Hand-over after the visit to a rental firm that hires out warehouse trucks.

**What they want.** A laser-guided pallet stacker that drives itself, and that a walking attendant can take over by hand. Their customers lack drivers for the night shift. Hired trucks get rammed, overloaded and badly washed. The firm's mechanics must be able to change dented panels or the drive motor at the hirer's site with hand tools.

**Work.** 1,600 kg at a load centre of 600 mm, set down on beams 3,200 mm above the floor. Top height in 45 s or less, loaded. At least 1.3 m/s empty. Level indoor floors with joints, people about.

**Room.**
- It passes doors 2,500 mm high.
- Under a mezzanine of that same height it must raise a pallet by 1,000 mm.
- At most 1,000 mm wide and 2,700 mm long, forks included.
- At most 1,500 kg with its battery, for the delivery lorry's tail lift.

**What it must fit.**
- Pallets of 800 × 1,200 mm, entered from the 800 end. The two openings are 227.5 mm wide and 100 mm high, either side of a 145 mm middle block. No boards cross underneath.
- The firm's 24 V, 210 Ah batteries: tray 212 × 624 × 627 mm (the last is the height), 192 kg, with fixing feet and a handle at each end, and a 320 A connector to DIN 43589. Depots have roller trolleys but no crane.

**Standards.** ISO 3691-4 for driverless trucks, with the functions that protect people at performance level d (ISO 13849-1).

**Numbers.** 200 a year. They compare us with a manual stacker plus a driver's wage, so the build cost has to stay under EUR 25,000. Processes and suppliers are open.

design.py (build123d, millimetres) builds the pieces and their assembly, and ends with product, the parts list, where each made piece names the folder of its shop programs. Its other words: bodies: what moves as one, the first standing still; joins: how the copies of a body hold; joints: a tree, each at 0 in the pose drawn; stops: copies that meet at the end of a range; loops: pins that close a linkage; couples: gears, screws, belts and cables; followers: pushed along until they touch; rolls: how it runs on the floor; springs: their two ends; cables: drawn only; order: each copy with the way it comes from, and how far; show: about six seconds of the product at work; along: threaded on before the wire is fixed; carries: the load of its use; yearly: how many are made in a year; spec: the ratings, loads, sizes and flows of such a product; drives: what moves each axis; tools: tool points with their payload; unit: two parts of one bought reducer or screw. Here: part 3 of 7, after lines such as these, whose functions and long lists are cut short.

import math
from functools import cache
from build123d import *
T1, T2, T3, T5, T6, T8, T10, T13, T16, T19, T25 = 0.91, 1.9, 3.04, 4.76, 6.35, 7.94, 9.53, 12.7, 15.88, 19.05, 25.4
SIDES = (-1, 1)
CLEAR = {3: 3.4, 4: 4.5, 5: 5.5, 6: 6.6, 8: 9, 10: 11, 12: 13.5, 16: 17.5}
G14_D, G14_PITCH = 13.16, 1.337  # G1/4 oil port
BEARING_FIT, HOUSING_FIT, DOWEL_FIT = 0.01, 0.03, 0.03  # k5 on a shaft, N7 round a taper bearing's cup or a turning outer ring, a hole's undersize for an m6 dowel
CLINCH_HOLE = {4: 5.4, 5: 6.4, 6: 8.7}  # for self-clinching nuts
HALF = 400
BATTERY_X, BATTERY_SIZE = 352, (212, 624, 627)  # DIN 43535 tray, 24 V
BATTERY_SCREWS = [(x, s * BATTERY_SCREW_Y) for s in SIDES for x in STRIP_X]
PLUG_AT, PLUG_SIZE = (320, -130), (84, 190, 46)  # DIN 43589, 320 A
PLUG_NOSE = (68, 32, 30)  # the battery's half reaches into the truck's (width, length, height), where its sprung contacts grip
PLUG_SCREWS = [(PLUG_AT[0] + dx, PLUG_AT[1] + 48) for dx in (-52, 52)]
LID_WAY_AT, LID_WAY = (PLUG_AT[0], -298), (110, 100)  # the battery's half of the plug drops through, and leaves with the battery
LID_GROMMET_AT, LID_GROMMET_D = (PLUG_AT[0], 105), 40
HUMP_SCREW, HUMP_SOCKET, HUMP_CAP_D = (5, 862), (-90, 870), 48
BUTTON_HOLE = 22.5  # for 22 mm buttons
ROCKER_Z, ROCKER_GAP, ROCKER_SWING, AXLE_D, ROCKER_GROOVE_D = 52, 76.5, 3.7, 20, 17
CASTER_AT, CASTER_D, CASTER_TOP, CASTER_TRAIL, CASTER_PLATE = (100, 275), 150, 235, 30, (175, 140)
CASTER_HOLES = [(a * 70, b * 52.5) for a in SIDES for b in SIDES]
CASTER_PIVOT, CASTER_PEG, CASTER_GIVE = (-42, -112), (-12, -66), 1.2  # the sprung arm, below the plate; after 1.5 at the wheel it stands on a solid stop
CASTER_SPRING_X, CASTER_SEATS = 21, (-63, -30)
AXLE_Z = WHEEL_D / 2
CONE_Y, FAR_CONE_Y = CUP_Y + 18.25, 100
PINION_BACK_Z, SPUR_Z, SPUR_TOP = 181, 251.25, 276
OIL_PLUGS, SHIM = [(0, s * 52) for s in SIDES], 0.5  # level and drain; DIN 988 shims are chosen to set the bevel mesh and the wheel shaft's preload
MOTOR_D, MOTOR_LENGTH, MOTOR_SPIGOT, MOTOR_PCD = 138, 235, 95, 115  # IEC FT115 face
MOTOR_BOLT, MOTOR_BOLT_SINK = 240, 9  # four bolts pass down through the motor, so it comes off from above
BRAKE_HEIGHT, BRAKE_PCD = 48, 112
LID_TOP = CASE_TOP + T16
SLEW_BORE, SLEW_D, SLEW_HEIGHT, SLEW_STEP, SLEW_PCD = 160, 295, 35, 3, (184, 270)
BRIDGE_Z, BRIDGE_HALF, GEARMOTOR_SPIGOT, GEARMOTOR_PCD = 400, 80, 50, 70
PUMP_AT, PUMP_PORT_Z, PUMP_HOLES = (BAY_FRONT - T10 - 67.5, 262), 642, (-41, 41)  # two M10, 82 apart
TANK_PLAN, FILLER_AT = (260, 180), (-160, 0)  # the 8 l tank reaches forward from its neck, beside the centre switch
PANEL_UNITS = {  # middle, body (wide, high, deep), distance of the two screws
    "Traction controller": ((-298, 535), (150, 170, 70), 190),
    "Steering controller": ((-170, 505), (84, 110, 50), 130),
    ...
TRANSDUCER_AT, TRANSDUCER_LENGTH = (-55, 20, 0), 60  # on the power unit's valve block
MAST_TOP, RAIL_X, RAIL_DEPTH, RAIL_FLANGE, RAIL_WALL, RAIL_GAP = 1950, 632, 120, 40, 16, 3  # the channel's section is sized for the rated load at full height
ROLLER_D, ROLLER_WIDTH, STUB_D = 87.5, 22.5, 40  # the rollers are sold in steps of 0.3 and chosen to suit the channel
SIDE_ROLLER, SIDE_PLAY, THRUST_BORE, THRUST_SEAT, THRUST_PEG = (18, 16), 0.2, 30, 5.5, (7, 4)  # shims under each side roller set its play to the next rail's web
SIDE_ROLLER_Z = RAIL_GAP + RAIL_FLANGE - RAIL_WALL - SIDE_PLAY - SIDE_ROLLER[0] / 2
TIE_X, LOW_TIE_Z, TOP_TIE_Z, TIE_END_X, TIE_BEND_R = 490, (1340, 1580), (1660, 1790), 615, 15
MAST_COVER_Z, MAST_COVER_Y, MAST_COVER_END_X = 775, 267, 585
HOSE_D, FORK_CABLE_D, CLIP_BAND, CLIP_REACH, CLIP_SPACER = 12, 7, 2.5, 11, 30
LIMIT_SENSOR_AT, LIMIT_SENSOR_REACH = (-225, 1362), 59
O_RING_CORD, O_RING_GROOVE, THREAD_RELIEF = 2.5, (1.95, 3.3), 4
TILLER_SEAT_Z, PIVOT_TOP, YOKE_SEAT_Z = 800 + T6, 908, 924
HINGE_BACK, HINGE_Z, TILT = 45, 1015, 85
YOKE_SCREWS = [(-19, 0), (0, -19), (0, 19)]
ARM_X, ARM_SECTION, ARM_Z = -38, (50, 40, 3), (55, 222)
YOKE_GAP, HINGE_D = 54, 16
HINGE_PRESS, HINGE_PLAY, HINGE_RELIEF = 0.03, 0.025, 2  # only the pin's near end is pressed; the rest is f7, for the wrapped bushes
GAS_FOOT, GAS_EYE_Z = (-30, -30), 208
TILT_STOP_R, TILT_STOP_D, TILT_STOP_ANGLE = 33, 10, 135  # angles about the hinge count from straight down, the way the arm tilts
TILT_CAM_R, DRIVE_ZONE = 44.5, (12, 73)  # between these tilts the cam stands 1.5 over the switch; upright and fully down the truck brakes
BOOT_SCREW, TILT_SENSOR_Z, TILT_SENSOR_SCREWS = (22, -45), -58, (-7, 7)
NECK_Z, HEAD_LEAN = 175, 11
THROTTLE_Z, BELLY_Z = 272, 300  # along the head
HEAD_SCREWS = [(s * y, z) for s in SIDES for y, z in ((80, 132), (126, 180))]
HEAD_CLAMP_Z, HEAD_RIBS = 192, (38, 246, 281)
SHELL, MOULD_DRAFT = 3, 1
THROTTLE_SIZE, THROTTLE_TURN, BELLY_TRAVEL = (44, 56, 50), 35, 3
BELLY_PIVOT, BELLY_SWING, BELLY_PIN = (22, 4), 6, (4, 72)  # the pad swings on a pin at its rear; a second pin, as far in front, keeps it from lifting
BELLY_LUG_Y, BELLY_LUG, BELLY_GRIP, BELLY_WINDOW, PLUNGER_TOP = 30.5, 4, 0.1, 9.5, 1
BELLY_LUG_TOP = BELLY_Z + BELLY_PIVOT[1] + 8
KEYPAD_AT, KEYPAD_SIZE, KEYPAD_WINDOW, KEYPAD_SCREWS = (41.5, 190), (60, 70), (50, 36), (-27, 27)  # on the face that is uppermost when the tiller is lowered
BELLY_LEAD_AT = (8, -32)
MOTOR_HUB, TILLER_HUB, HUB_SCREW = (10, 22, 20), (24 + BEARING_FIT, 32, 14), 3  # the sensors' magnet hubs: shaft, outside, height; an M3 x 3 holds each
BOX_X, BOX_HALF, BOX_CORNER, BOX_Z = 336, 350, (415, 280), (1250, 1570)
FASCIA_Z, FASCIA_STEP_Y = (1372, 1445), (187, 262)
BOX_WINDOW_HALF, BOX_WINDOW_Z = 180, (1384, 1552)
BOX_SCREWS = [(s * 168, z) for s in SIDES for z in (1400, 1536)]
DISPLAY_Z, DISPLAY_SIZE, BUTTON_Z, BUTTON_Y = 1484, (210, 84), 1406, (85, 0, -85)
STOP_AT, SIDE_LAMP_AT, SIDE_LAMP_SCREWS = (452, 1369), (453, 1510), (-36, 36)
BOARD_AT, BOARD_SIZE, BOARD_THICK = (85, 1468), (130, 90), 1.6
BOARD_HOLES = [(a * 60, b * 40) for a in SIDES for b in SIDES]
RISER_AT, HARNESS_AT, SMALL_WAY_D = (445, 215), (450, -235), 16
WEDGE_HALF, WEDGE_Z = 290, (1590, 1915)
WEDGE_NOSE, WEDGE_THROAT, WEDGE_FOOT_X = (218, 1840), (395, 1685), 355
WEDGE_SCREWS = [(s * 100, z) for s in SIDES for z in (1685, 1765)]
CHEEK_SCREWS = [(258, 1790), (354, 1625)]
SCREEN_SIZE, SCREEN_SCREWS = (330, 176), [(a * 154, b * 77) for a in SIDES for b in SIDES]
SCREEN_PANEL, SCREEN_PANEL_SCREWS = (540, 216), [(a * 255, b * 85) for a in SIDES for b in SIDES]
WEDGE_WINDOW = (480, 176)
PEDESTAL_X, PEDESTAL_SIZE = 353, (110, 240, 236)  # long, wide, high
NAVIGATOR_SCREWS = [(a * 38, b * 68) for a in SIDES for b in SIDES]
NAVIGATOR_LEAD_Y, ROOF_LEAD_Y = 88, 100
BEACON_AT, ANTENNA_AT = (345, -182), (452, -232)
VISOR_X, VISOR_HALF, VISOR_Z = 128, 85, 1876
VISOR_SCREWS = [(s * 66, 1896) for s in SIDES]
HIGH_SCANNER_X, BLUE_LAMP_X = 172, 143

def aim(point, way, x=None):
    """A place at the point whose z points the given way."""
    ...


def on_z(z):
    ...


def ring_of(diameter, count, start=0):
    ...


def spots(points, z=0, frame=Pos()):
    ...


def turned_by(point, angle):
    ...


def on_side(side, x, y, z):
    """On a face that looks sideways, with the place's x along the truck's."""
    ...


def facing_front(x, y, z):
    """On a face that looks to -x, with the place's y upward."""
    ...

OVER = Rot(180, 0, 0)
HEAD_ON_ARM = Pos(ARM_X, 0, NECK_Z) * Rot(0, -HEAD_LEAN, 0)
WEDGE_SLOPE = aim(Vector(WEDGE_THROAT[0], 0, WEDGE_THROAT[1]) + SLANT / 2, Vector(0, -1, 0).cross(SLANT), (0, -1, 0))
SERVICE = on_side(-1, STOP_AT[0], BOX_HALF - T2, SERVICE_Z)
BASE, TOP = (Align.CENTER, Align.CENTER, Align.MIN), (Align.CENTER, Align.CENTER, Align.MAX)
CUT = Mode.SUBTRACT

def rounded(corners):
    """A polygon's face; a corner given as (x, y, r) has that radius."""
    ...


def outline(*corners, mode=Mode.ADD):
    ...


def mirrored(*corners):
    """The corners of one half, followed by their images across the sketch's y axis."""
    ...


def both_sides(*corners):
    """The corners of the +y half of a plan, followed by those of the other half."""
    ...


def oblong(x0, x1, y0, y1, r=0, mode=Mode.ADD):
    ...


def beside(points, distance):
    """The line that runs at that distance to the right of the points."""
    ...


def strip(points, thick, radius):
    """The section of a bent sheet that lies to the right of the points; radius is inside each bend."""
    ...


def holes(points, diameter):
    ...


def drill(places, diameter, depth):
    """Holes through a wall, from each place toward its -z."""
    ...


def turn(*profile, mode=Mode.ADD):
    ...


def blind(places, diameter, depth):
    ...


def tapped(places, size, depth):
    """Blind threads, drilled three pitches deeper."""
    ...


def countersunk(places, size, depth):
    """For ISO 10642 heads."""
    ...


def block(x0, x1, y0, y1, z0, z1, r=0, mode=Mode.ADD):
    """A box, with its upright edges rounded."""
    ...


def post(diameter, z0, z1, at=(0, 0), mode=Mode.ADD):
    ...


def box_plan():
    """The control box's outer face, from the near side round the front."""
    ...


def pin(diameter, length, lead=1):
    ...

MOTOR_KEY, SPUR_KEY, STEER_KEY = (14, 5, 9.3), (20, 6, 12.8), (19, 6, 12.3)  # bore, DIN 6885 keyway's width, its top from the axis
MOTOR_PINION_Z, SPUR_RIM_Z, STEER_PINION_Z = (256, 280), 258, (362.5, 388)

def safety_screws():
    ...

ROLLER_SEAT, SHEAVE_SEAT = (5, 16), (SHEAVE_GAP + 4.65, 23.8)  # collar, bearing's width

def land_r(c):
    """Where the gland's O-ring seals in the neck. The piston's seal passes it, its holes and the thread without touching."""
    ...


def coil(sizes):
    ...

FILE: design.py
def make_yoke_base():
    with BuildPart() as base:
        with BuildSketch():
            outline(*both_sides((-50, 50, 48), (HINGE_BACK + 54, 44, 25)))
            holes([(0, 0)], 14)
        extrude(amount=T10)
        countersunk(spots(YOKE_SCREWS, T10), 6, T10)
    return base.part


YOKE_FLOOR = YOKE_SEAT_Z + T10 - HINGE_Z


def about_hinge(r, angle, aside=0):
    return turned_by((aside, -r), angle)


def make_yoke_cheek():
    with BuildPart() as cheek:
        with BuildSketch():
            outline((-25, YOKE_FLOOR), (46, YOKE_FLOOR), (46, 40, 43), (-25, 40, 24))
            holes([(0, 0)], HINGE_D)
            holes([about_hinge(TILT_STOP_R, TILT_STOP_ANGLE)], TILT_STOP_D - DOWEL_FIT)
            holes([BOOT_SCREW], 5)
        extrude(amount=T8)
        countersunk([Pos(x, TILT_SENSOR_Z) * OVER for x in TILT_SENSOR_SCREWS], 4, T8)
    return cheek.part


def make_gas_spring_lug():
    x, z = GAS_FOOT
    with BuildPart() as lug:
        with BuildSketch():
            outline((x - 6, YOKE_FLOOR), (x + 16, YOKE_FLOOR), (x + 10, z - 12), (x + 10, z + 10, 10), (x - 10, z + 10, 10), (x - 10, z - 12))
            holes([GAS_FOOT], 8 - DOWEL_FIT)
        extrude(amount=T6)
    return lug.part


def make_arm_cheek():
    front, rear, low = ARM_X - ARM_SECTION[0] / 2 + 6, ARM_X + ARM_SECTION[0] / 2 - 6, TILT_CAM_R - 9
    down = [(*about_hinge(r, TILT_STOP_ANGLE - TILT, -TILT_STOP_D / 2), 2) for r in (TILT_STOP_R + 4, 21)]
    upright = [(*about_hinge(r, TILT_STOP_ANGLE, TILT_STOP_D / 2), 2) for r in (21, TILT_STOP_R + 4)]
    with BuildPart() as cheek:  # the two ends of its notch meet the stop pin, and its cam passes over the tilt switch
        with BuildSketch():
            Circle(TILT_CAM_R)
            outline((0, 0), *(about_hinge(2 * TILT_CAM_R, -a) for a in DRIVE_ZONE), mode=Mode.INTERSECT)
            outline((front, 105, 8), (front, 33, 20), (*about_hinge(low, -100), 10), *(about_hinge(low, -a) for a in DRIVE_ZONE[::-1]), *down, (21, -5, 10), (21, 10, 10), *upright, (0, 38, 10), (rear, 55, 20), (rear, 105, 8))
            holes([(0, 0)], HINGE_D + 2)
        extrude(amount=T6)
    return cheek.part


def make_tiller_arm():
    deep, wide, wall = ARM_SECTION
    with BuildPart() as tube:
        with BuildSketch(Plane.XY.offset(ARM_Z[0])):
            RectangleRounded(deep, wide, 2 * wall)
            RectangleRounded(deep - 2 * wall, wide - 2 * wall, wall, mode=CUT)
        extrude(amount=ARM_Z[1] - ARM_Z[0])
        drill([on_side(1, 0, wide / 2, GAS_EYE_Z)], 8 - DOWEL_FIT, wide)
        drill([facing_front(-deep / 2, 0, HEAD_CLAMP_Z)], CLEAR[6], deep)
    return tube.part


def make_arm_pad():
    with BuildPart() as pad:  # a nut plate inside the tube, welded at its mouth
        with BuildSketch():
            oblong(-8, 8, -10, ARM_Z[1] - HEAD_CLAMP_Z - 2, 2)
            holes([(0, 0)], 6)
        extrude(amount=T6)
    return pad.part


def make_hinge_pin(running=HINGE_D - HINGE_PLAY):
    end, step, head, body = YOKE_GAP / 2 + T8, YOKE_GAP / 2, (HINGE_D + HINGE_PRESS) / 2, running / 2
    with BuildPart() as part:  # a groove for the grinding wheel parts its two sizes
        turn((0, -end), (head - 0.5, -end), (head, 0.5 - end), (head, -step - HINGE_RELIEF), (body - 0.4, -step - HINGE_RELIEF), (body - 0.4, -step), (body, -step), (body, end - 1.5), (body - 0.8, end), (0, end))
    return part.part


# Mouldings of the tiller. Each is a drafted solid less the room in it


def draft(depth):
    return depth * math.tan(math.radians(MOULD_DRAFT))


def boot_half(x):
    """The boot's inside lies on the yoke's cheeks at their rear edge."""
    return YOKE_GAP / 2 + T8 + SHELL + draft(46 - x) / 2


def boot_shape(inset):
    front, rear = -60 - inset, 51 - inset
    with BuildPart() as shape:
        with BuildSketch(Plane.XZ):
            outline((front, YOKE_FLOOR - 20 - inset - draft(111)), (rear, YOKE_FLOOR - 20 - inset), (rear, 45 - inset, 48 - inset), (front, 45 - inset + draft(111)))
        extrude(amount=50, both=True)
        with BuildSketch():
            outline(*both_sides((front, boot_half(front) - inset), (rear + 1, boot_half(rear + 1) - inset)))
        extrude(amount=150, both=True, mode=Mode.INTERSECT)
        fillet(shape.edges().filter_by(lambda e: abs(e.center().Y) > 30 and (e.center().X > 0 or e.center().Z > 0)), 5.5 - inset)
    return shape.part


def boot_shell():
    with BuildPart() as boot:
        add(boot_shape(0))
        add(boot_shape(SHELL), mode=CUT)
        with BuildSketch(Plane.XZ):
            outline((-52, YOKE_FLOOR + draft(112)), (60, YOKE_FLOOR), (60, 50), (3, 50), (-38, 10, 30), (-42, -50, 30))
        extrude(amount=50, both=True, mode=Mode.INTERSECT)
    return boot.part


def boot_screws():
    return [on_side(s, BOOT_SCREW[0], boot_half(BOOT_SCREW[0] - 4), BOOT_SCREW[1]) for s in SIDES]


def make_tiller_boot():
    with BuildPart() as boot:
        add(boot_shell())
        drill(boot_screws(), CLEAR[5], SHELL)
    return boot.part


HEAD_TOP, HORN_HALF = BELLY_Z - 8, 17
HEAD_ROWS = [(0, 64, 52), (45, 76, 74), (110, 80, 118), (180, 80, 100), (235, 78, 84), (HEAD_TOP, 70, 78)]  # height, deep, wide
HORN = [(10, 15), (36, 45, 40), (160, 185, 45), (166, THROTTLE_Z + 8, 42), (69, THROTTLE_Z + 17), (69, THROTTLE_Z - 15), (132, THROTTLE_Z - 22, 16), (128, 205, 18), (60, 185, 18), (10, 200)]


@cache
def head_half(inset):
    """The rear half of the head, from just before the parting: a body in the middle, and a horn with a grip on each side."""
    start = -1 - inset / 3
    with BuildPart() as horn:
        with BuildSketch(Plane.YZ.offset(start)):
            outline(*HORN)
            offset(amount=draft(-start) - inset, kind=Kind.INTERSECTION)
        extrude(amount=HORN_HALF - inset - start, taper=MOULD_DRAFT)
        fillet(horn.edges().group_by(Axis.X)[-1].filter_by(lambda e: 22 < e.center().Y and abs(e.center().Y - 69 - inset) > 1), 11 - inset)
    with BuildPart() as half:
        for z, deep, wide in HEAD_ROWS:
            with BuildSketch(Plane.XY.offset(z)):
                x, y = deep / 2 - inset, wide / 2 - inset
                outline(*both_sides((start, y - draft(start)), (x, y - draft(x), 14 - inset)))
        loft()
        with BuildSketch(Plane.XZ):
            low, high = inset + 0.1, HEAD_TOP - inset - 0.1
            outline((-4, low - draft(4)), (50, low + draft(50)), (50, high - draft(50)), (-4, high + draft(4)))
        extrude(amount=80, both=True, mode=Mode.INTERSECT)
        add([horn.part, horn.part.mirror(Plane.XZ)])
    return half.part


def along_pull(side, y, z):
    """On the head's parting, looking into one shell."""
    return aim((0, y, z), (side, 0, 0), (0, 1, 0))


def belly_lug(side):
    """On the top of a shell: it runs from the parting to beyond its pin."""
    x, low = BELLY_PIVOT[0], HEAD_TOP - SHELL / 2
    with BuildPart() as lug:
        with BuildSketch(Plane.YZ):
            oblong(side * BELLY_LUG_Y - BELLY_LUG / 2 - draft(x), side * BELLY_LUG_Y + BELLY_LUG / 2 + draft(x), low, BELLY_LUG_TOP)
        extrude(amount=x + 7, taper=MOULD_DRAFT)
        fillet(lug.edges().filter_by(Axis.Y).group_by(Axis.X)[-1].sort_by(Axis.Z)[-1], 7)
    return lug.part


def belly_pin(side):
    """The middle of the pin that a shell carries, in the pad's frame."""
    return aim((side * BELLY_PIVOT[0], 0, BELLY_PIVOT[1]), (0, 1, 0), (1, 0, 0))


def pocket(long, wide, r, deep, start=-3):
    """A drafted prism along z with this section at its floor."""
    spread = 2 * draft(deep - start)
    with BuildPart() as part:
        with BuildSketch(Plane.XY.offset(start)):
            oblong(-(long + spread) / 2, (long + spread) / 2, -(wide + spread) / 2, (wide + spread) / 2, r + spread / 2)
        extrude(amount=deep - start, taper=MOULD_DRAFT)
    return part.part


def boss(long, wide, start=-3, end=45):
    """A drafted rib or boss with round ends, which grows from the parting toward the wall."""
    grown = 1.2 * draft(end - start)
    with BuildPart() as part:
        with BuildSketch(Plane.XY.offset(end)):
            if long > wide:
                SlotOverall(long + grown, wide + grown)
            else:
                Circle((wide + grown) / 2)
        extrude(amount=start - end, taper=0.6 * MOULD_DRAFT)
    return part.part


def arm_in_head(clear=0):
    """The room that the arm takes, in the head's frame."""
    with BuildPart() as room:
        with Locations(HEAD_ON_ARM.inverse() * Pos(ARM_X, 0, 0)):
            block(-ARM_SECTION[0] / 2 - clear, ARM_SECTION[0] / 2 + clear, -25, 25, NECK_Z - 20, ARM_Z[1] + 1)
    return room.part


def head_clamp(side, out=SHELL):
    """Where each shell is screwed to the arm."""
    return aim((ARM_X + side * (ARM_SECTION[0] / 2 + out), 0, HEAD_CLAMP_Z), (side, 0, 0), (0, side, 0))


@cache
def head_parts(side):
    """One shell's outside with its recesses, and the room in it with its ribs, bosses and seats."""
    turned = lambda shape: shape if side > 0 else shape.mirror(Plane.YZ)
    clamp_z = (HEAD_ON_ARM.inverse() * head_clamp(side)).position.Z
    screw_places = [along_pull(side, y, z) for y, z in HEAD_SCREWS]
    keypad, keypad_screws = along_pull(side, 0, KEYPAD_AT[1]), [along_pull(side, 0, KEYPAD_AT[1] + d) for d in KEYPAD_SCREWS]
    with BuildPart() as outside:
        add([turned(head_half(0)), *(turned(belly_lug(s)) for s in SIDES)])
        split(bisect_by=Plane.YZ, keep=Keep.TOP if side > 0 else Keep.BOTTOM)
        if side > 0:
            add([p * boss(8.6, 8.6, SHELL) for p in screw_places] + [p * boss(4.6, 4.6, -1) for p in screw_places], mode=CUT)
            add(keypad * pocket(KEYPAD_SIZE[0] + 4, KEYPAD_SIZE[1] + 6, 8, KEYPAD_AT[0], 30))
            add([p * on_z(KEYPAD_AT[0] - 15) * Cone(1.62, 1.8, 16, align=BASE) for p in keypad_screws], mode=CUT)
        add(along_pull(side, 0, clamp_z - side) * boss(13.5, 13.5) - arm_in_head(SHELL), mode=CUT)
        add(along_pull(side, 0, clamp_z + 0.3 * side) * boss(7, 7) - arm_in_head(-0.5), mode=CUT)
    with BuildPart() as room:
        add(turned(head_half(SHELL)))
        add([along_pull(side, 0, z) * boss(100, 1.6) for z in HEAD_RIBS], mode=CUT)
        add([p * (boss(13, 13) if side > 0 else boss(8, 8)) for p in screw_places], mode=CUT)
        add(along_pull(side, 0, clamp_z - side) * boss(18.5, 18.5), mode=CUT)
        if side < 0:
            add([p * Pos(0, 0, -3) * Cone(1.8, 1.62, HORN_HALF + 0.5, align=BASE) for p in screw_places])
        else:
            add([p * boss(8, 8, KEYPAD_AT[0] - 17.5) for p in keypad_screws], mode=CUT)
            add(keypad * pocket(*KEYPAD_WINDOW, 3, KEYPAD_AT[0] + 1, 30))
            add(along_pull(side, BELLY_LEAD_AT[1] + 1, THROTTLE_Z - 9) * pocket(7, 46, 1, BELLY_LEAD_AT[0] + 4))  # the belly switch's lead passes the ribs
        add(arm_in_head() & along_pull(side, 0, 20) * pocket(ARM_SECTION[1] + 0.2, 80, 1, 40))
        add(along_pull(side, 0, THROTTLE_Z - 11) * pocket(THROTTLE_SIZE[1] + 0.2, THROTTLE_SIZE[2] + 0.2, 1, THROTTLE_SIZE[0] / 2))
        with Locations(aim((0, 0, THROTTLE_Z), (0, 1, 0))):
            Cylinder(6.1, 90)
        post(12.2, HEAD_TOP - 5, HEAD_TOP + 1)
    return outside.part, room.part


def head_shell(side):
    outside, room = head_parts(side)
    with BuildPart() as shell:
        add(outside)
        add(room, mode=CUT)
    return shell.part


def drilled_shell(side):
    with BuildPart() as shell:
        add(head_shell(side))
        drill([on_z(BELLY_Z) * belly_pin(side) * on_z(BELLY_PIN[1] / 2)], BELLY_PIN[0] - BELLY_GRIP, BELLY_PIN[1])
    return shell.part


def make_head_front():
    return drilled_shell(-1)


def make_head_back():
    return drilled_shell(1)


def square_socket():
    """It wedges onto a 6 mm square shaft."""
    with BuildPart() as socket:
        with BuildSketch():
            Rectangle(6.18, 6.18)
        extrude(amount=24 - SHELL, taper=0.55)
    return socket.part


def butterfly_shape(inset):
    with BuildPart() as shape:
        with BuildSketch():
            Circle(24)
            SlotOverall(84, 30, rotation=20)
            fillet(vertices().filter_by(lambda v: abs(math.hypot(v.X, v.Y) - 24) < 0.01), 14)
            if inset:
                offset(amount=-inset)
        extrude(amount=24 - inset, taper=MOULD_DRAFT)
        fillet(shape.edges().group_by(Axis.Z)[-1], 5 - inset)
    return shape.part


def make_butterfly():
    with BuildPart() as wheel:
        add(butterfly_shape(0))
        add(butterfly_shape(SHELL) - boss(11, 11), mode=CUT)
        add(square_socket(), mode=CUT)
    return wheel.part


def belly_shape(inset):
    with BuildPart() as shape:
        with BuildSketch(Plane.XZ):
            outline((37 - inset, -34 - inset), (37 - inset - draft(58), 24 - inset, 16 - inset), (inset - 57 + draft(58), 24 - inset, 30 - inset), (inset - 57, -34 - inset))
        extrude(amount=40, both=True)
        with BuildSketch(Plane.YZ):
            outline(*mirrored((37 - inset, -40), (37 - inset - draft(70), 30)))
        extrude(amount=60, both=True, mode=Mode.INTERSECT)
        fillet(shape.edges().filter_by(lambda e: abs(e.center().Y) > 30 and e.center().Z > -30), 5 - inset)
    return shape.part


def belly_sill(x):
    """The point of the pad's lower edge that lands on the front shell's top at x."""
    dx, dz = turned_by((x - BELLY_PIVOT[0], HEAD_TOP - 0.1 + draft(x) - BELLY_Z - BELLY_PIVOT[1]), -BELLY_SWING)
    return BELLY_PIVOT[0] + dx, BELLY_PIVOT[1] + dz


def belly_shell():
    with BuildPart() as pad:  # a cross of ribs centres the spring and presses the plunger; the side walls land on the head before the switch bottoms
        add(belly_shape(0))
        add(belly_shape(SHELL) - [Rot(0, 0, a) * boss(12, 2, PLUNGER_TOP, 24) for a in (0, 90)], mode=CUT)
        with BuildSketch(Plane.XZ):
            outline((45, belly_sill(0)[1]), belly_sill(0), (*belly_sill(-42), 6), (-47, -34), (-47, -40), (45, -40))
        extrude(amount=40, both=True, mode=CUT)
    return pad.part


def make_belly_button():
    (d, length), wall = BELLY_PIN, on_z(BELLY_PIN[1] / 2 + 1)
    with BuildPart() as pad:
        add(belly_shell())
        drill([belly_pin(1) * wall], d + 0.2, length + 2)
        drill([on_z((BELLY_WINDOW - d) / 2) * belly_pin(-1) * wall], BELLY_WINDOW, length + 2)
    return pad.part


def make_belly_pin():
    with BuildPart() as part:
        pin(*BELLY_PIN, 0.5)
    return part.part


BELLY_SPRING_Z = HEAD_TOP - 0.1
BELLY_SPRING = dict(wire=1.6, outer=17, active_coils=6, free_length=42, fitted_length=BELLY_Z + 24 - SHELL - BELLY_SPRING_Z)


def make_belly_spring():
    return coil(BELLY_SPRING)


# Control box


def make_box_wall():
    with BuildPart() as wall:
        with BuildSketch(Plane.XY.offset(BOX_Z[0])):
            strip(beside(box_plan(), T2), T2, 6)
        extrude(amount=BOX_Z[1] - T2 - 1 - BOX_Z[0])
        with BuildSketch(Plane.YZ.offset(BOX_X)):
            oblong(-BOX_WINDOW_HALF, BOX_WINDOW_HALF, *BOX_WINDOW_Z, 5)
        extrude(amount=10, mode=CUT)
        drill([on_side(s, STOP_AT[0], BOX_HALF - T2, STOP_AT[1]) for s in SIDES] + [SERVICE], BUTTON_HOLE, T2)
        drill([on_side(s, SIDE_LAMP_AT[0], BOX_HALF - T2, SIDE_LAMP_AT[1] + d) for s in SIDES for d in SIDE_LAMP_SCREWS], CLINCH_HOLE[4], T2)
        drill([on_side(s, SIDE_LAMP_AT[0], BOX_HALF - T2, SIDE_LAMP_AT[1]) for s in SIDES], 8, T2)
    return wall.part


def make_box_tray():
    rear, half = TIE_X, MAST_COVER_Y - 2
    with BuildPart() as tray:
        with BuildSketch(Plane.XZ):
            strip([(rear, BOX_Z[1] - 6), (rear, BOX_Z[0] + 2), (rear - 20, BOX_Z[0] + 2)], T2, 2)
        extrude(amount=half, both=True)
        with BuildSketch(Plane.XY.offset(BOX_Z[0] + 2)):
            plan = beside(box_plan(), 2 * T2)
            outline(*both_sides((*plan[3], 6), (*plan[4], 6), (rear - T2 - 1, plan[4][1]), (rear - T2 - 1, half + 3), (rear - 20, half + 3), (rear - 20, half)))
            holes([HARNESS_AT], LID_GROMMET_D)
        extrude(amount=T2)
        back = lambda points: [facing_front(rear - T2, y, z) for y, z in points]
        drill(back(BOX_SCREWS), CLEAR[6], T2)
        drill(back(safety_screws()), CLEAR[5], T2)
        drill(back([LIMIT_SENSOR_AT]), 14, T2)
        drill(back([(BOARD_AT[0] + dy, BOARD_AT[1] + dz) for dy, dz in BOARD_HOLES]), 4.2, T2)
    return tray.part

def make_fascia():
    with BuildPart() as fascia:
        with BuildSketch(Plane.XY.offset(FASCIA_Z[0])):
            strip(box_plan(), T2, 6 + T2)
        extrude(amount=BOX_Z[1] - FASCIA_Z[0])
        with BuildSketch(Plane.YZ.offset(BOX_X - 1)):
            for s in SIDES:
                outline((s * FASCIA_STEP_Y[0], FASCIA_Z[0]), (s * FASCIA_STEP_Y[1], FASCIA_Z[1], 5), (s * HALF, FASCIA_Z[1]), (s * HALF, FASCIA_Z[0]))
        extrude(amount=200, mode=CUT)
        with BuildSketch(Plane.YZ.offset(BOX_X)):
            with Locations((0, DISPLAY_Z)):
                RectangleRounded(DISPLAY_SIZE[0] - 39, DISPLAY_SIZE[1] - 15, 2)
            with Locations(*[(s * (DISPLAY_SIZE[0] / 2 - 9), DISPLAY_Z) for s in SIDES]):
                Circle(CLINCH_HOLE[4] / 2)
            with Locations(*[(y, BUTTON_Z) for y in BUTTON_Y]):
                Circle(BUTTON_HOLE / 2)
        extrude(amount=T2, mode=CUT)
        drill([on_side(s, SIDE_LAMP_AT[0], BOX_HALF, SIDE_LAMP_AT[1] + d) for s in SIDES for d in SIDE_LAMP_SCREWS], CLEAR[4], T2)
        drill([on_side(s, SIDE_LAMP_AT[0], BOX_HALF, SIDE_LAMP_AT[1]) for s in SIDES], 8, T2)
    return fascia.part


def make_fascia_top():
    with BuildPart() as top:
        with BuildSketch():
            plan = beside(box_plan(), T2)
            outline(plan[0], *((*p, 6 + T2) for p in plan[1:-1]), plan[-1])
            holes([RISER_AT], LID_GROMMET_D)
        extrude(amount=T2)
    return top.part


# Mast head


def make_wedge_cheek():
    with BuildPart() as cheek:
        with BuildSketch():
            outline((TIE_X - T2, WEDGE_Z[0]), (WEDGE_FOOT_X, WEDGE_Z[0], 8), (WEDGE_NOSE[0] - 5, WEDGE_NOSE[1] - 3, 12), (WEDGE_NOSE[0] - 5, WEDGE_Z[1], 5), (TIE_X - T2, WEDGE_Z[1]))
            holes(CHEEK_SCREWS, CLINCH_HOLE[5])
        extrude(amount=T3)
    return cheek.part


def make_wedge_face():
    low = WEDGE_Z[0] + 4
    with BuildPart() as face:
        with BuildSketch(Plane.XZ):
            strip([(TIE_X - T8, low), (WEDGE_THROAT[0], low), WEDGE_THROAT, WEDGE_NOSE, (WEDGE_NOSE[0], WEDGE_Z[1] - T5)], T2, 3)
        extrude(amount=WEDGE_HALF - T3, both=True)
        with BuildSketch(Plane(WEDGE_SLOPE)):
            RectangleRounded(*WEDGE_WINDOW, 8)
            with Locations(*SCREEN_PANEL_SCREWS):
                Circle(CLINCH_HOLE[5] / 2)
        extrude(amount=-T2, mode=CUT)
        drill([Pos(*RISER_AT, low + T2)], LID_GROMMET_D, T2)
        drill([facing_front(WEDGE_NOSE[0], y, z) for y, z in VISOR_SCREWS], CLINCH_HOLE[4], T2)
        drill([facing_front(WEDGE_NOSE[0], 0, VISOR_Z - 12)], SMALL_WAY_D, T2)
    return face.part


def make_screen_panel():
    with BuildPart() as panel:
        with BuildSketch():
            RectangleRounded(*SCREEN_PANEL, 5)
            RectangleRounded(SCREEN_SIZE[0] - 43, SCREEN_SIZE[1] - 25, 2, mode=CUT)
            holes(SCREEN_SCREWS, CLINCH_HOLE[4])
            holes(SCREEN_PANEL_SCREWS, CLEAR[5])
        extrude(amount=T2)
    return panel.part


def make_wedge_roof():
    with BuildPart() as roof:
        with BuildSketch():
            oblong(WEDGE_NOSE[0] - 3, TIE_X - T2, T3 - WEDGE_HALF, WEDGE_HALF - T3)
            holes([BEACON_AT, ANTENNA_AT], CLEAR[12])
            holes([(PEDESTAL_X, ROOF_LEAD_Y)], SMALL_WAY_D)
        extrude(amount=T5)
    return roof.part


def make_wedge_back():
    with BuildPart() as back:
        with BuildSketch():
            oblong(2 - MAST_COVER_Y, MAST_COVER_Y - 2, WEDGE_Z[0], WEDGE_Z[1] - T5)
            holes(WEDGE_SCREWS, 8)
        extrude(amount=T8)
    return back.part


def make_pedestal():
    long, wide, high = PEDESTAL_SIZE
    with BuildPart() as pedestal:  # one of two halves that are welded together on top: a U so deep can't be bent
        with BuildSketch(Plane.YZ):
            strip([(0, high), (wide / 2, high), (wide / 2, 0)], T5, 5)
        extrude(amount=long / 2, both=True)
        drill(spots([p for p in NAVIGATOR_SCREWS if p[1] > 0], high), 5, T5)
        drill([Pos(0, NAVIGATOR_LEAD_Y, high)], SMALL_WAY_D, T5)
    return pedestal.part


def make_visor():
    with BuildPart() as visor:
        with BuildSketch(Plane.XZ):
            strip([(WEDGE_NOSE[0], VISOR_Z + 30), (WEDGE_NOSE[0], VISOR_Z), (VISOR_X, VISOR_Z)], T3, 3)
        extrude(amount=VISOR_HALF, both=True)
        drill([facing_front(WEDGE_NOSE[0] - T3, y, z) for y, z in VISOR_SCREWS], CLEAR[4], T3)
        drill([Pos(HIGH_SCANNER_X + 10, s * 22, VISOR_Z + T3) for s in SIDES] + [Pos(BLUE_LAMP_X, s * 62, VISOR_Z + T3) for s in SIDES], CLEAR[4], T3)
        drill([Pos(HIGH_SCANNER_X + 16, 0, VISOR_Z + T3)], 12, T3)
    return visor.part


def make_io_board():
    with BuildPart() as board:
        with BuildSketch():
            RectangleRounded(*BOARD_SIZE, 3)
            holes(BOARD_HOLES, 3.2)
        extrude(amount=BOARD_THICK)
    return board.part


# Bought parts

SOCKET_HEADS = {3: (5.5, 2.5), 4: (7, 3), 5: (8.5, 4), 6: (10, 5), 8: (13, 6), 10: (16, 8), 12: (18, 10)}  # head, key
BUTTON_HEADS = {4: (7.6, 2.5), 5: (9.5, 3), 6: (10.5, 4), 8: (14, 5), 10: (17.5, 6)}
WASHER = 1.6  # for M6
SUNK_KEYS = {4: 2.5, 6: 4, 8: 5, 10: 6, 12: 8}
CLINCH_BODY = {4: (7.9, 2), 5: (8.7, 2), 6: (11, 4)}


def hexagon(across, z0, z1, mode=Mode.ADD):
    block_face = Pos(0, 0, z0) * rounded(ring_of(across / math.cos(math.pi / 6), 6))
    add(Solid.extrude(block_face, (0, 0, z1 - z0)), mode=mode)


@cache
def fastener(name):
    """A screw, nut, washer or dowel by its standard and size."""
    standard, size = name.split()
    d, length = (float(v) for v in (size.lstrip("M") + "x0").split("x")[:2])
    r = d / 2
    shank = [(0, -length), (r - 0.6, -length), (r, 0.6 - length)]
    with BuildPart() as part:
        if standard == "ISO4762":
            head, key = SOCKET_HEADS[d]
            turn(*shank, (r, 0), (head / 2, 0), (head / 2, 0.9 * d), (head / 2 - 0.1 * d, d), (0, d))
            hexagon(key, 0.45 * d, d, CUT)
        elif standard == "ISO7380":
            head, key = BUTTON_HEADS[d]
            turn(*shank, (r, 0), (head / 2, 0), (head / 2, 0.3 * d, 0.3 * d), (0.4 * d, 0.55 * d), (0, 0.55 * d))
            hexagon(key, 0.2 * d, d, CUT)
        elif standard == "ISO10642":
            turn(*shank, (r, -0.62 * d), (1.12 * d, 0), (0, 0))
            hexagon(SUNK_KEYS[d], -0.44 * d, 0, CUT)
        elif standard == "ISO4026":
            turn(*shank, (r, 0), (0, 0))
            hexagon(r, -0.6 * d, 0, CUT)
        elif standard == "ISO4017":
            turn(*shank, (r, 0), (0, 0))
            hexagon(1.5 * d, 0, 0.625 * d)
        elif standard == "TAPPING":
            turn((0, -length), (0.4, -length), (r, 0.8 * d - length), (r, 0), (4, 0), (4, 2), (2.6, 3.5), (0, 3.5))
            block(-2, 2, -0.4, 0.4, 2, 4, mode=CUT)
            block(-0.4, 0.4, -2, 2, 2, 4, mode=CUT)
        elif standard == "ISO2338":
            turn((0, 0), (0.8 * r, 0), (r, 0.2 * r), (r, length - 0.2 * r), (0.8 * r, length), (0, length))
        elif standard == "STANDOFF":
            turn((r, 0), (2.1, 0), (2.1, length), (r, length))
        elif standard == "STUD":
            turn((0, 0), (r, 0), (r, length - 0.6), (r - 0.6, length), (0, length))
        elif standard == "CLINCH":
            body, high = CLINCH_BODY[d]
            turn((r, -0.9), (CLINCH_HOLE[d] / 2, -0.9), (CLINCH_HOLE[d] / 2, 0), (body / 2, 0), (body / 2, high), (r, high))
        elif standard == "ISO7089":
            turn((r + 0.2, 0), (d, 0), (d, WASHER), (r + 0.2, WASHER))
        elif standard == "ROD":
            turn(*shank, (r, -0.6), (r - 0.6, 0), (0, 0))
        elif standard == "ISO4032":
            hexagon(1.5 * d, 0, 0.9 * d)
            post(d, 0, 0.9 * d, mode=CUT)
        elif standard == "ISO4035":
            hexagon(1.5 * d, 0, r)
            post(d, 0, r, mode=CUT)
    return part.part


def ring(bore, outside, width, lead=0.0):
    with BuildPart() as part:
        a, b = bore / 2, outside / 2
        if lead:
            turn((a + lead, 0), (b - lead, 0), (b, lead), (b, width - lead), (b - lead, width), (a + lead, width), (a, width - lead), (a, lead))
        else:
            turn((a, 0), (b, 0), (b, width), (a, width))
    return part.part


def inner_ring(bore, outside, width):
    return ring(bore, bore + 0.32 * (outside - bore), width, 0.3)


def outer_ring(bore, outside, width):
    return ring(bore + 0.32 * (outside - bore) + 0.06, outside, width, 0.3)


TAPERS = {  # bore, outside, width in all, of the cone, of the cup, corner radius; roller's diameter, count; raceway's angle, roller's lean, apex, from there to the roller
    30204: (20, 47, 15.25, 14, 12, 1, 6.3, 14, 13.134, 11.067, -77.809, 87.262),
    30206: (30, 62, 17.25, 16, 14, 1, 7.5, 16, 13.856, 11.927, -100.123, 111.295),
    30207: (35, 72, 18.25, 17, 15, 1.5, 8.7, 17, 13.856, 11.931, -117.359, 129.395),
}


def cup(number):
    """The outer ring of a taper roller bearing, standing on its back."""
    _, outside, _, _, width, corner, _, _, angle, _, apex, _ = TAPERS[number]
    slope = math.tan(math.radians(angle))
    with BuildPart() as part:
        Cylinder(outside / 2, width, align=BASE)
        fillet(part.edges().filter_by(GeomType.CIRCLE).sort_by(Axis.Z)[0], corner)
        Cone(0.04 - apex * slope, 0.04 + (width - apex) * slope, width, align=BASE, mode=CUT)
    return part.part


def cone(number):
    """The inner ring with its rollers and cage."""
    bore, outside, total, width, _, corner, roller, count, angle, lean, apex, reach = TAPERS[number]
    half = math.radians(angle - lean)
    slope, long = math.tan(math.radians(lean) - half), 0.68 * width
    low, high = total - 0.87 * width, total - 0.19 * width
    r_low, r_high = (low - apex) * slope + 0.05, (high - apex) * slope + 0.05
    cage, flare = (bore + outside) / 4 + 0.2 * roller, 0.41 * width * math.tan(math.radians(lean))
    with BuildPart() as part:
        with Locations((0, 0, (low + high) / 2)):
            Cone(cage - flare, cage + flare, 0.82 * width)
            Cone(cage - flare - 0.12 * roller, cage + flare - 0.12 * roller, 0.82 * width, mode=CUT)
        with Locations(*[Rot(0, 0, 360 * k / count) * Pos(0, 0, apex) * Rot(0, lean, 0) * Pos(0, 0, reach) for k in range(count)]):
            Cone((reach - long / 2) * math.tan(half), (reach + long / 2) * math.tan(half), long)
        with BuildSketch(Plane.XZ):
            Polygon((bore / 2, total - width), (r_low + 0.12 * roller, total - width), (r_low + 0.12 * roller, low), (r_low, low), (r_high, high),
                    (r_high + 0.35 * roller, high), (r_high + 0.35 * roller, total), (bore / 2, total), align=None)
        revolve(axis=Axis.Z)
        fillet(part.edges().filter_by(GeomType.CIRCLE).group_by(Axis.Z)[-1].sort_by(SortBy.RADIUS)[0], corner)
    return part.part


def circlip(groove, thick, wide, inside=False):
    """DIN 471 on a shaft, or DIN 472 in a bore."""
    way = -1 if inside else 1
    with BuildPart() as part:
        with BuildSketch():
            Circle(groove / 2 + (0 if inside else wide))
            Circle(groove / 2 - (wide if inside else 0), mode=CUT)
            oblong(-0.07 * groove, 0.07 * groove, -groove, 0, mode=CUT)
            holes([turned_by((0, -groove / 2 - way * wide / 2), s * 15) for s in SIDES], 0.5 * wide)
        extrude(amount=thick)
    return part.part


def key(width, height, length):
    """DIN 6885 A, lying along x on z = 0."""
    with BuildPart() as part:
        with BuildSketch():
            SlotOverall(length, width)
        extrude(amount=height)
    return part.part


def o_ring(bore, cord):
    with BuildPart() as part:
        Torus((bore + cord) / 2, cord / 2)
    return part.part


def lip_seal(shaft, outside, width, flare=0):
    """A sealing ring with its open side toward +z; free, its lips stand out by the flare."""
    a, b = shaft / 2, outside / 2
    with BuildPart() as part:
        turn((a + 0.6, 0), (b, 0), (b + flare, width), (b - 1.2, width), (b - 1.5, 0.45 * width), (a + 1.8, 0.45 * width), (a + 1.2, width), (a - flare, width), (a, 0.6 * width))
    return part.part


def gland_o_ring(c):
    return o_ring(2 * land_r(c) - 4, O_RING_CORD)


def spring_pin(diameter, length):
    """ISO 8752, as it sits in its hole; its middle is the origin."""
    with BuildPart() as part:
        pin(diameter, length, 0.1 * diameter)
        post(0.6 * diameter, -length, length, mode=CUT)
        block(-0.06 * diameter, 0.06 * diameter, -diameter, 0, -length, length, mode=CUT)
    return part.part


def p_clip(diameter):
    """DIN 3016, with its rubber lining. Its screw goes down at the origin, and its loop lies along y."""
    r, x = diameter / 2 + CLIP_BAND, diameter / 2 + CLIP_REACH
    with BuildPart() as clip:
        with BuildSketch(Plane.XZ):
            oblong(-7, x, 0, 2)
            with Locations((x, r)):
                Circle(r)
            holes([(x, r)], diameter)
        extrude(amount=7.5, both=True)
        drill([on_z(2)], CLEAR[6], 2)
    return clip.part


def guide_ring(c):
    with BuildPart() as part:
        add(ring(c["ram"] + 0.06, c["ram"] + 3.1, 9.7))
        block(0, c["ram"], -1.5, 1.5, 0, 10, mode=CUT)
    return part.part


def u_cup(c):
    return lip_seal(c["seal"] - 10, c["seal"], c["groove"] - 1, 0.45)


def wiper(c):
    return lip_seal(c["ram"], c["ram"] + 8, 7)


def grommet(hole, wall, rim=3):
    r, lip = hole / 2, hole / 2 + rim
    with BuildPart() as part:
        turn((r - 3, -2), (lip, -2, 0.7), (lip, 0), (r, 0), (r, wall), (lip, wall), (lip, wall + 2, 0.7), (r - 3, wall + 2))
    return part.part


def wheel_tyre(diameter, bore, width):
    h = width / 2
    with BuildPart() as part:
        turn((bore / 2, -h), (diameter / 2, -h, 5), (diameter / 2, h, 5), (bore / 2, h))
    return part.part


def make_roller_core():
    with BuildPart() as core:  # inner rings of two 6204 bearings and their spacers, drawn as one
        turn((AXLE_D / 2, -ROCKER_GAP / 2), (14.3, -ROCKER_GAP / 2), (14.3, ROCKER_GAP / 2), (AXLE_D / 2, ROCKER_GAP / 2))
    return core.part


def make_mast_roller():
    (start, width), r, end = ROLLER_SEAT, ROLLER_D / 2, RAIL_GAP + ROLLER_WIDTH
    with BuildPart() as roller:
        turn((26.03, start), (32, start), (32, RAIL_GAP), (r, RAIL_GAP, 1), (r, end, 1), (28, end), (28, start + width), (26.03, start + width))
    return roller.part


SIDE_ROLLER_AXLE = aim((0, 0, SIDE_ROLLER_Z), (1, 0, 0))


def make_side_roller_carrier():
    (d, wide), r, seat, top = SIDE_ROLLER, THRUST_BORE / 2 + 0.01, THRUST_SEAT + SHIM, SIDE_ROLLER_Z + 5.5
    with BuildPart() as carrier:
        turn((0, seat), (r - 0.6, seat), (r, seat + 0.6), (r, top), (0, top))
        post(THRUST_PEG[1], seat - 4.5, seat, (THRUST_PEG[0], 0))
        block(-wide / 2 - 0.1, wide / 2 + 0.1, -d / 2 - 0.8, d / 2 + 0.8, SIDE_ROLLER_Z - d / 2 - 0.8, top, mode=CUT)
        with Locations(SIDE_ROLLER_AXLE):
            Cylinder(4, wide + 2)
    return carrier.part


def make_caster_plate():
    long, wide = CASTER_PLATE
    with BuildPart() as plate:
        block(-long / 2, long / 2, -wide / 2, wide / 2, -6, 0, 10)
        post(104, -16, -6)
        drill(spots(CASTER_HOLES), CLEAR[10], 6)
    return plate.part


def across(point):
    """At that (x, z), looking along y."""
    return aim((point[0], 0, point[1]), (0, 1, 0), (1, 0, 0))


def make_caster_fork():
    crown, pivot, low = CASTER_SEATS[1], Vector(*CASTER_PIVOT), Vector(*CASTER_PEG)
    high = pivot + (low - pivot).rotate(Axis.Z, CASTER_GIVE)
    with BuildPart() as fork:  # the ends of the slots stop the arm
        post(100, crown, -16.05)
        post(15, crown - 8, crown, (CASTER_SPRING_X, 0))
        for s in SIDES:
            with BuildSketch(Plane.XZ.offset(s * 33)):
                outline((-30, crown + 6), (-64, -128, 15), (-26, -128, 15), (26, crown + 6))
                with Locations((low + high) / 2):
                    SlotCenterToCenter((high - low).length - 0.3, 10.3, rotation=Vector(1, 0).get_angle(high - low), mode=CUT)
            extrude(amount=5, dir=(0, -s, 0))
        with Locations(across(CASTER_PIVOT)):
            Cylinder(8, 76)
    return fork.part


def make_caster_arm():
    seat = CASTER_SEATS[0]
    with BuildPart() as arm:  # it gives way to the floor's unevenness, but is too stiff to let the raised load roll the truck
        for s in SIDES:
            with BuildSketch(Plane.XZ.offset(s * 27)):
                outline((-66, -114, 14), (50, -192, 18), (42, seat), (6, seat), (-18, -50, 8))
                holes([CASTER_PIVOT], 16.06)
            extrude(amount=5, dir=(0, -s, 0))
        block(0, 42, -27, 27, seat - 6, seat)
        post(15, seat, seat + 8, (CASTER_SPRING_X, 0))
        with Locations(*[on_side(s, CASTER_PEG[0], 32, CASTER_PEG[1]) for s in SIDES]):
            Cylinder(5, 6, align=BASE)
        with Locations(across((CASTER_TRAIL, CASTER_D / 2 - CASTER_TOP))):
            Cylinder(10, 64)
    return arm.part


def make_bevel_crown():
    with BuildPart() as crown:  # its teeth are not drawn
        turn((17.5, CONE_Y + SHIM), (23.5, CONE_Y + SHIM), (23.5, 54), (62, 54), (62, 69.5), (41, 74), (40, 68), (23.5, 68), (23.5, FAR_CONE_Y), (17.5, FAR_CONE_Y))
        block(0, 20.8, -5, 5, CONE_Y, FAR_CONE_Y, mode=CUT)
    return crown.part


SPUR_KEY_Z = (SPUR_Z + SPUR_TOP) / 2


def make_bevel_pinion():
    with BuildPart() as pinion:  # its teeth are not drawn
        turn((0, AXLE_Z + 41), (10.5, AXLE_Z + 41), (15, AXLE_Z + 62), (15, PINION_BACK_Z - SHIM), (10.008, PINION_BACK_Z - SHIM), (10.008, SPUR_Z - 0.5), (10, SPUR_Z - 0.5),
             (10, SPUR_TOP - 0.5), (8, SPUR_TOP - 0.5), (8, SPUR_TOP + 10), (0, SPUR_TOP + 10))
        with BuildSketch(Plane((6.5, 0, SPUR_KEY_Z), (0, 0, 1), (1, 0, 0))):
            SlotOverall(20, 6)
        extrude(amount=5, mode=CUT)
    return pinion.part


def make_spur_nut():
    with BuildPart() as nut:  # it sets the preload of the pinion's bearings
        add(ring(16, 28, 8, 0.5))
        with PolarLocations(14, 4):
            Box(4, 4, 8, align=BASE, mode=CUT)
    return nut.part


MOTOR_TOP = LID_TOP + MOTOR_LENGTH
TERMINAL_Z = MOTOR_TOP - 22


def make_traction_motor():
    with BuildPart() as motor:
        post(MOTOR_D, LID_TOP, MOTOR_TOP)
        post(MOTOR_SPIGOT - 0.04, LID_TOP - 3, LID_TOP)
        for z in range(40, 180, 20):  # cooling grooves
            turn((MOTOR_D / 2 - 4, LID_TOP + z), (MOTOR_D / 2, LID_TOP + z), (MOTOR_D / 2, LID_TOP + z + 8), (MOTOR_D / 2 - 4, LID_TOP + z + 8), mode=CUT)
        block(-80, -52, -80, 80, MOTOR_TOP - 42, MOTOR_TOP, mode=CUT)
        with Locations(*[facing_front(-52, y, TERMINAL_Z) for y in (-24, 0, 24)]):
            Cylinder(6, 14, align=BASE)
        post(20.06, LID_TOP - 3, MOTOR_TOP, mode=CUT)
        post(70, LID_TOP + 40, MOTOR_TOP - 50, mode=CUT)
        with Locations(*spots(ring_of(MOTOR_PCD, 4, 45), MOTOR_TOP)):
            CounterBoreHole(CLEAR[8] / 2, 7, MOTOR_BOLT_SINK, MOTOR_LENGTH)
        tapped(spots(ring_of(BRAKE_PCD, 3), MOTOR_TOP), 6, 15)
    return motor.part


def make_motor_rotor():
    (bore, width, top), (low, high) = MOTOR_KEY, MOTOR_PINION_Z
    with BuildPart() as rotor:
        turn((0, low - 4), (bore / 2, low - 4), (bore / 2, low - 1.1), (6.7, low - 1.1), (6.7, low), (bore / 2, low), (bore / 2, high), (10, high), (10, LID_TOP + 40.1), (34.5, LID_TOP + 40.1),
             (34.5, MOTOR_TOP - 50.1), (10, MOTOR_TOP - 50.1), (10, MOTOR_TOP + 24), (5, MOTOR_TOP + 24), (5, MOTOR_TOP + BRAKE_HEIGHT + 22), (0, MOTOR_TOP + BRAKE_HEIGHT + 22))
        block(0, top - 0.3, -width / 2, width / 2, low + 2, high - 2)
        block(0, 12.5, -3, 3, MOTOR_TOP + 2, MOTOR_TOP + 20)
    return rotor.part


def make_brake_body():
    with BuildPart() as body:
        turn((19, 9.05), (64, 9.05), (64, 16), (62, 16), (62, 17), (64, 17), (64, BRAKE_HEIGHT, 2), (19, BRAKE_HEIGHT))
        for at in ring_of(BRAKE_PCD, 3):
            post(10, 0, 10, at)
        drill(spots(ring_of(BRAKE_PCD, 3), BRAKE_HEIGHT), CLEAR[6], BRAKE_HEIGHT)
        tapped(spots([(0, s * 32) for s in SIDES], BRAKE_HEIGHT), 4, 10)
    return body.part


def make_brake_disc():
    with BuildPart() as disc:
        turn((10, 0.05), (48, 0.05), (48, 9), (17, 9), (17, 20), (10, 20))
        block(0, 12.8, -3, 3, 0, 20, mode=CUT)
    return disc.part


def ring_sensor(bore, outside, height, span):
    """A contactless hollow-shaft encoder with two lugs."""
    with BuildPart() as sensor:
        post(outside, 0, height)
        block(-6, 6, -span / 2 - 6, span / 2 + 6, 0, 4, 5)
        post(bore, 0, height, mode=CUT)
        drill(spots([(0, s * span / 2) for s in SIDES], 4), CLEAR[4], 4)
    return sensor.part


def hub_screw(hub):
    """Where the set screw's top lies when its tip bears on the shaft."""
    shaft, _, height = hub
    return facing_front(-shaft / 2 - HUB_SCREW, 0, height / 2)


def sensor_hub(hub):
    (shaft, outside, height), lead = hub, 0.4
    a, b = shaft / 2 + 0.01, outside / 2
    with BuildPart() as part:
        turn((a + lead, 0), (b - lead, 0), (b, lead), (b, height - lead), (b - lead, height), (a + lead, height), (a, height - lead), (a, lead))
        drill([facing_front(-b, 0, height / 2)], HUB_SCREW, b - a)
    return part.part


def make_slewing_outer():
    middle = (SLEW_BORE + SLEW_D) / 4 + 0.03
    with BuildPart() as part:
        turn((middle, SLEW_STEP), (SLEW_D / 2, SLEW_STEP), (SLEW_D / 2, SLEW_STEP + SLEW_HEIGHT - 0.6), (SLEW_D / 2 - 0.6, SLEW_STEP + SLEW_HEIGHT), (middle + 6, SLEW_STEP + SLEW_HEIGHT), (middle, SLEW_HEIGHT))
        with Locations(*spots(ring_of(SLEW_PCD[1], 12, 15), -SLEW_STEP, OVER)):
            CounterBoreHole(CLEAR[10] / 2, 8.75, 11, SLEW_HEIGHT)
    return part.part


def make_slewing_inner():
    with BuildPart() as part:
        add(ring(SLEW_BORE, (SLEW_BORE + SLEW_D) / 2, SLEW_HEIGHT, 0.6))
        drill(spots(ring_of(SLEW_PCD[0], 8), SLEW_HEIGHT), CLEAR[10], SLEW_HEIGHT)
    return part.part


GEARMOTOR_LENGTH = 235


def make_steering_motor():
    with BuildPart() as motor:  # planetary stage, motor, absolute encoder
        turn((9.53, -3), (GEARMOTOR_SPIGOT / 2, -3), (GEARMOTOR_SPIGOT / 2, 0), (40, 0), (40, 85), (37, 85), (37, 92), (40, 92), (40, 205), (30, 205), (30, GEARMOTOR_LENGTH, 4), (0, GEARMOTOR_LENGTH), (0, 30), (9.53, 30))
        tapped(spots(ring_of(GEARMOTOR_PCD, 4, 45), 0, OVER), 6, 13)
    return motor.part


def make_steering_output():
    (bore, width, top), face = STEER_KEY, BRIDGE_Z + T5
    with BuildPart() as shaft:
        post(bore, STEER_PINION_Z[0], face + 29.95)
        block(0, top - 0.3, -width / 2, width / 2, STEER_PINION_Z[0] + 3, BRIDGE_Z - 5)
    return shaft.part


def make_power_unit():
    front, half = 67.5 - TANK_PLAN[0], TANK_PLAN[1] / 2
    with BuildPart() as unit:
        block(front, 67.5, -half, half, -257, -45, 16)  # tank
        fillet(unit.faces().sort_by(Axis.Z)[-1].edges() + unit.faces().sort_by(Axis.Z)[0].edges(), 12)
        post(124, -45, -19)
        post(30, -45, -26, FILLER_AT)  # filler
        for s in SIDES:
            block(front - 0.5, front + 3.5, s * 45 - 22, s * 45 + 22, -220, -90, mode=CUT)
        block(-55, 67.5, -65, 65, -19, 19, 3)  # valve block
        block(-40, -5, -112, -65, -17, 17, 4)  # lowering valve's coil
        with Locations(aim((30, -65, 0), (0, -1, 0))):  # pressure port G3/8, with its fitting
            Cylinder(11, 34, align=BASE)
        with Locations(aim((-20, 65, 0), (0, 1, 0))):  # relief valve
            Cylinder(10, 36, align=BASE)
        tapped([aim((67.5, d, 0), (1, 0, 0)) for d in PUMP_HOLES], 10, 18)
        blind([facing_front(*TRANSDUCER_AT)], G14_D, 14.5)  # gauge port, behind the check valve
        turn((0, 19), (56, 19), (56, 175), (52, 189), (0, 189))  # motor
        block(-30, 30, -105, -50, 55, 110, 12)  # start contactor
        for s in SIDES:
            post(10, 110, 124, (s * 14, -85))
    return unit.part


def make_transducer():
    with BuildPart() as sensor:
        turn((0, -12), (G14_D / 2, -12), (G14_D / 2, 0), (10, 0), (10, TRANSDUCER_LENGTH - 14), (6, TRANSDUCER_LENGTH - 12), (6, TRANSDUCER_LENGTH), (0, TRANSDUCER_LENGTH))
        hexagon(22, 0, 10)
    return sensor.part


def flanged_unit(size, span, screw, foot=4, fins=0):
    """A case with a mounting lug at each end of its y."""
    wide, high, deep = size
    with BuildPart() as unit:
        block(-wide / 2, wide / 2, -high / 2, high / 2, 0, deep, 5)
        block(-min(wide / 2, 16), min(wide / 2, 16), -span / 2 - 7, span / 2 + 7, 0, foot, 4)
        for k in range(fins):
            x = (k - (fins - 1) / 2) * 12
            block(x - 3, x + 3, -high / 2 + 30, high / 2 - 30, deep - 8, deep, mode=CUT)
        drill(spots([(0, s * span / 2) for s in SIDES], foot), CLEAR[screw], foot)
    return unit.part


def panel_unit(name):
    _, size, span = PANEL_UNITS[name]
    return flanged_unit(size, span, 5, fins=int(size[0] // 15) if size[0] > 60 else 0)


def make_horn():
    with BuildPart() as horn:
        turn((0, -8), (4, -8), (4, 0), (14, 0), (14, 14), (42, 22), (42, 34), (20, 40), (0, 40))
    return horn.part


def make_battery():
    long, wide, high = BATTERY_SIZE
    with BuildPart() as battery:
        block(-long / 2, long / 2, -wide / 2, wide / 2, 0, high, 6)
        block(-90, 90, -wide / 2 - 34, wide / 2 + 34, 0, 6, 6)
        for k in range(12):  # cells
            x, y = (k % 2 - 0.5) * 100, (k // 2 - 2.5) * 100
            post(30, high, high + 10, (x, y))
        with BuildSketch(Plane.XY.offset(high - 200)):  # a handle at each end, for a hand or a hook
            RectangleRounded(110, wide + 100, 20)
            RectangleRounded(86, wide + 76, 8, mode=CUT)
        extrude(amount=12)
        drill([Pos(x - BATTERY_X, y, 6) for x, y in BATTERY_SCREWS], CLEAR[10], 6)
    return battery.part


def plug_nose(mode=Mode.ADD):
    wide, long, high = PLUG_NOSE
    block(-wide / 2, wide / 2, 0, long, (PLUG_SIZE[2] - high) / 2, (PLUG_SIZE[2] + high) / 2, mode=mode)


def make_battery_plug():
    wide, long, high = PLUG_SIZE
    with BuildPart() as plug:  # the truck's half
        block(-wide / 2, wide / 2, 0, long / 2, 0, high, 6)
        plug_nose(CUT)
        x, y = PLUG_SCREWS[1][0] - PLUG_AT[0], PLUG_SCREWS[1][1] - PLUG_AT[1]
        block(-x - 8, x + 8, y - 10, y + 10, 0, 4, 4)
        drill([Pos(s * x, y, 4) for s in SIDES], CLEAR[4], 4)
    return plug.part


def make_battery_socket():
    wide, long, high = PLUG_SIZE
    with BuildPart() as socket:  # the battery's half, with the handle
        block(-wide / 2, wide / 2, -long / 2, 0, 0, high, 6)
        plug_nose()
        with BuildSketch(Plane.YZ):
            outline((-88, high), (-82, high + 32, 14), (-12, high + 32, 14), (-6, high))
            outline((-76, high), (-72, high + 22, 6), (-22, high + 22, 6), (-18, high), mode=CUT)
        extrude(amount=9, both=True)
    return socket.part


def make_edge_trim():
    long, wide = LID_WAY
    with BuildPart() as trim:
        block(-long / 2 - 6, long / 2 + 6, -wide / 2 - 6, wide / 2 + 6, -2, T2 + 2, 21)
        block(-long / 2 - 7, long / 2 + 7, -wide / 2 - 7, wide / 2 + 7, 0, T2, mode=CUT)
        block(-long / 2, long / 2, -wide / 2, wide / 2, 0, T2, 15)
        block(2 - long / 2, long / 2 - 2, 2 - wide / 2, wide / 2 - 2, -2, T2 + 2, 13, CUT)
    return trim.part


def button_body(collar):
    with BuildPart() as body:  # for a 22 mm hole
        turn((0, -45), (10, -45), (10, -14), (11, -14), (11, 0), (14.75, 0), (14.75, collar, 1.5), (0, collar))
    return body.part


def make_mushroom():
    with BuildPart() as head:
        turn((0, 11), (9, 11), (9, 20), (20, 20), (20, 33, 7), (0, 36))
    return head.part

def make_key_switch():
    with BuildPart() as switch:
        add(button_body(8))
        with BuildSketch(Plane.XZ):
            outline((-6, 8), (-13, 28, 6), (13, 28, 6), (6, 8))
        extrude(amount=2.5, both=True)
    return switch.part


def make_handset_socket():
    with BuildPart() as socket:  # with its dust cap on
        add(button_body(4))
        turn((0, 2), (HUMP_CAP_D / 2, 2), (HUMP_CAP_D / 2, 9, 4), (0, 9))
    return socket.part


def make_panel_nut():
    with BuildPart() as nut:
        hexagon(27, 0, 6)
        post(22, 0, 6, mode=CUT)
    return nut.part


def barrel_sensor(ahead, behind):
    """An M12 x 1 proximity switch; its lock nut bears on z = 0 and it looks along -z."""
    with BuildPart() as sensor:
        post(12, -ahead, behind)
        hexagon(17, 0, 4)
    return sensor.part


def block_sensor(size, screws, thread=4):
    """A small sensor that is screwed on from behind z = 0."""
    long, wide, high = size
    with BuildPart() as sensor:
        block(-long / 2, long / 2, -wide / 2, wide / 2, 0, high, 3)
        with Locations(*spots(screws)):
            Cylinder(thread / 2, 9, align=BASE, mode=CUT)
    return sensor.part


def make_floor_scanner():
    with BuildPart() as scanner:
        block(-50, 52, -51, 51, 0, 60, 14)
        turn((0, 60), (38, 60), (47, 102), (47, 116, 5), (0, 116))
        tapped(spots([(0, s * 35) for s in SIDES], 0, OVER), 5, 10)
    return scanner.part


def make_high_scanner():
    with BuildPart() as scanner:
        block(-30, 32, -31, 31, 0, 44, 8)
        turn((0, 44), (26, 44), (30, 76, 4), (0, 76))
        tapped(spots([(10, s * 22) for s in SIDES], 0, OVER), 4, 8)
    return scanner.part


def make_navigator_base():
    with BuildPart() as base:
        block(-48, 48, -78, 78, 0, 6, 8)
        block(-50, 50, -52, 52, 0, 62, 16)
        chamfer(base.faces().sort_by(Axis.Z)[-1].edges(), 10)
        drill(spots(NAVIGATOR_SCREWS, 6), CLEAR[5], 6)
    return base.part


def make_navigator_head():
    with BuildPart() as head:
        turn((0, 62), (33, 62), (33, 111), (40, 111), (40, 118, 2), (0, 118))
    return head.part


def make_beacon_base():
    with BuildPart() as base:
        turn((0, -12), (6, -12), (6, 0), (35, 0), (35, 22), (0, 22))
    return base.part


def make_beacon_lens():
    with BuildPart() as lens:
        turn((0, 22), (33, 22), (33, 130, 8), (0, 130))
    return lens.part


def make_antenna():
    with BuildPart() as antenna:
        turn((0, -12), (6, -12), (6, 0), (18, 0), (16, 34, 6), (6, 42), (4, 92, 3), (0, 92))
    return antenna.part


def make_side_lamp():
    with BuildPart() as lamp:
        block(-26, 26, -44, 44, 0, 5, 8)
        block(-24, 24, -30, 30, 5, 20, 8)
        fillet(lamp.faces().sort_by(Axis.Z)[-1].edges(), 6)
        drill(spots([(0, d) for d in SIDE_LAMP_SCREWS], 5), CLEAR[4], 5)
    return lamp.part


def bezel(size, height, behind, screws):
    with BuildPart() as part:
        block(-size[0] / 2, size[0] / 2, -size[1] / 2, size[1] / 2, 0, height, 6)
        block(-behind[0] / 2, behind[0] / 2, -behind[1] / 2, behind[1] / 2, -behind[2], 0, 3)
        block(-behind[0] / 2 + 5, behind[0] / 2 - 5, -behind[1] / 2 + 10, behind[1] / 2 - 10, height - 2, height, mode=CUT)
        drill(spots(screws, height), CLEAR[4], height)
    return part.part


def glass(height, behind):
    with BuildPart() as part:
        block(-behind[0] / 2 + 5, behind[0] / 2 - 5, -behind[1] / 2 + 10, behind[1] / 2 - 10, height - 2, height - 0.5)
    return part.part


DISPLAY_BODY, SCREEN_BODY = (DISPLAY_SIZE[0] - 40, DISPLAY_SIZE[1] - 16, 30), (SCREEN_SIZE[0] - 44, SCREEN_SIZE[1] - 26, 45)
DISPLAY_SCREWS = [(s * (DISPLAY_SIZE[0] / 2 - 9), 0) for s in SIDES]
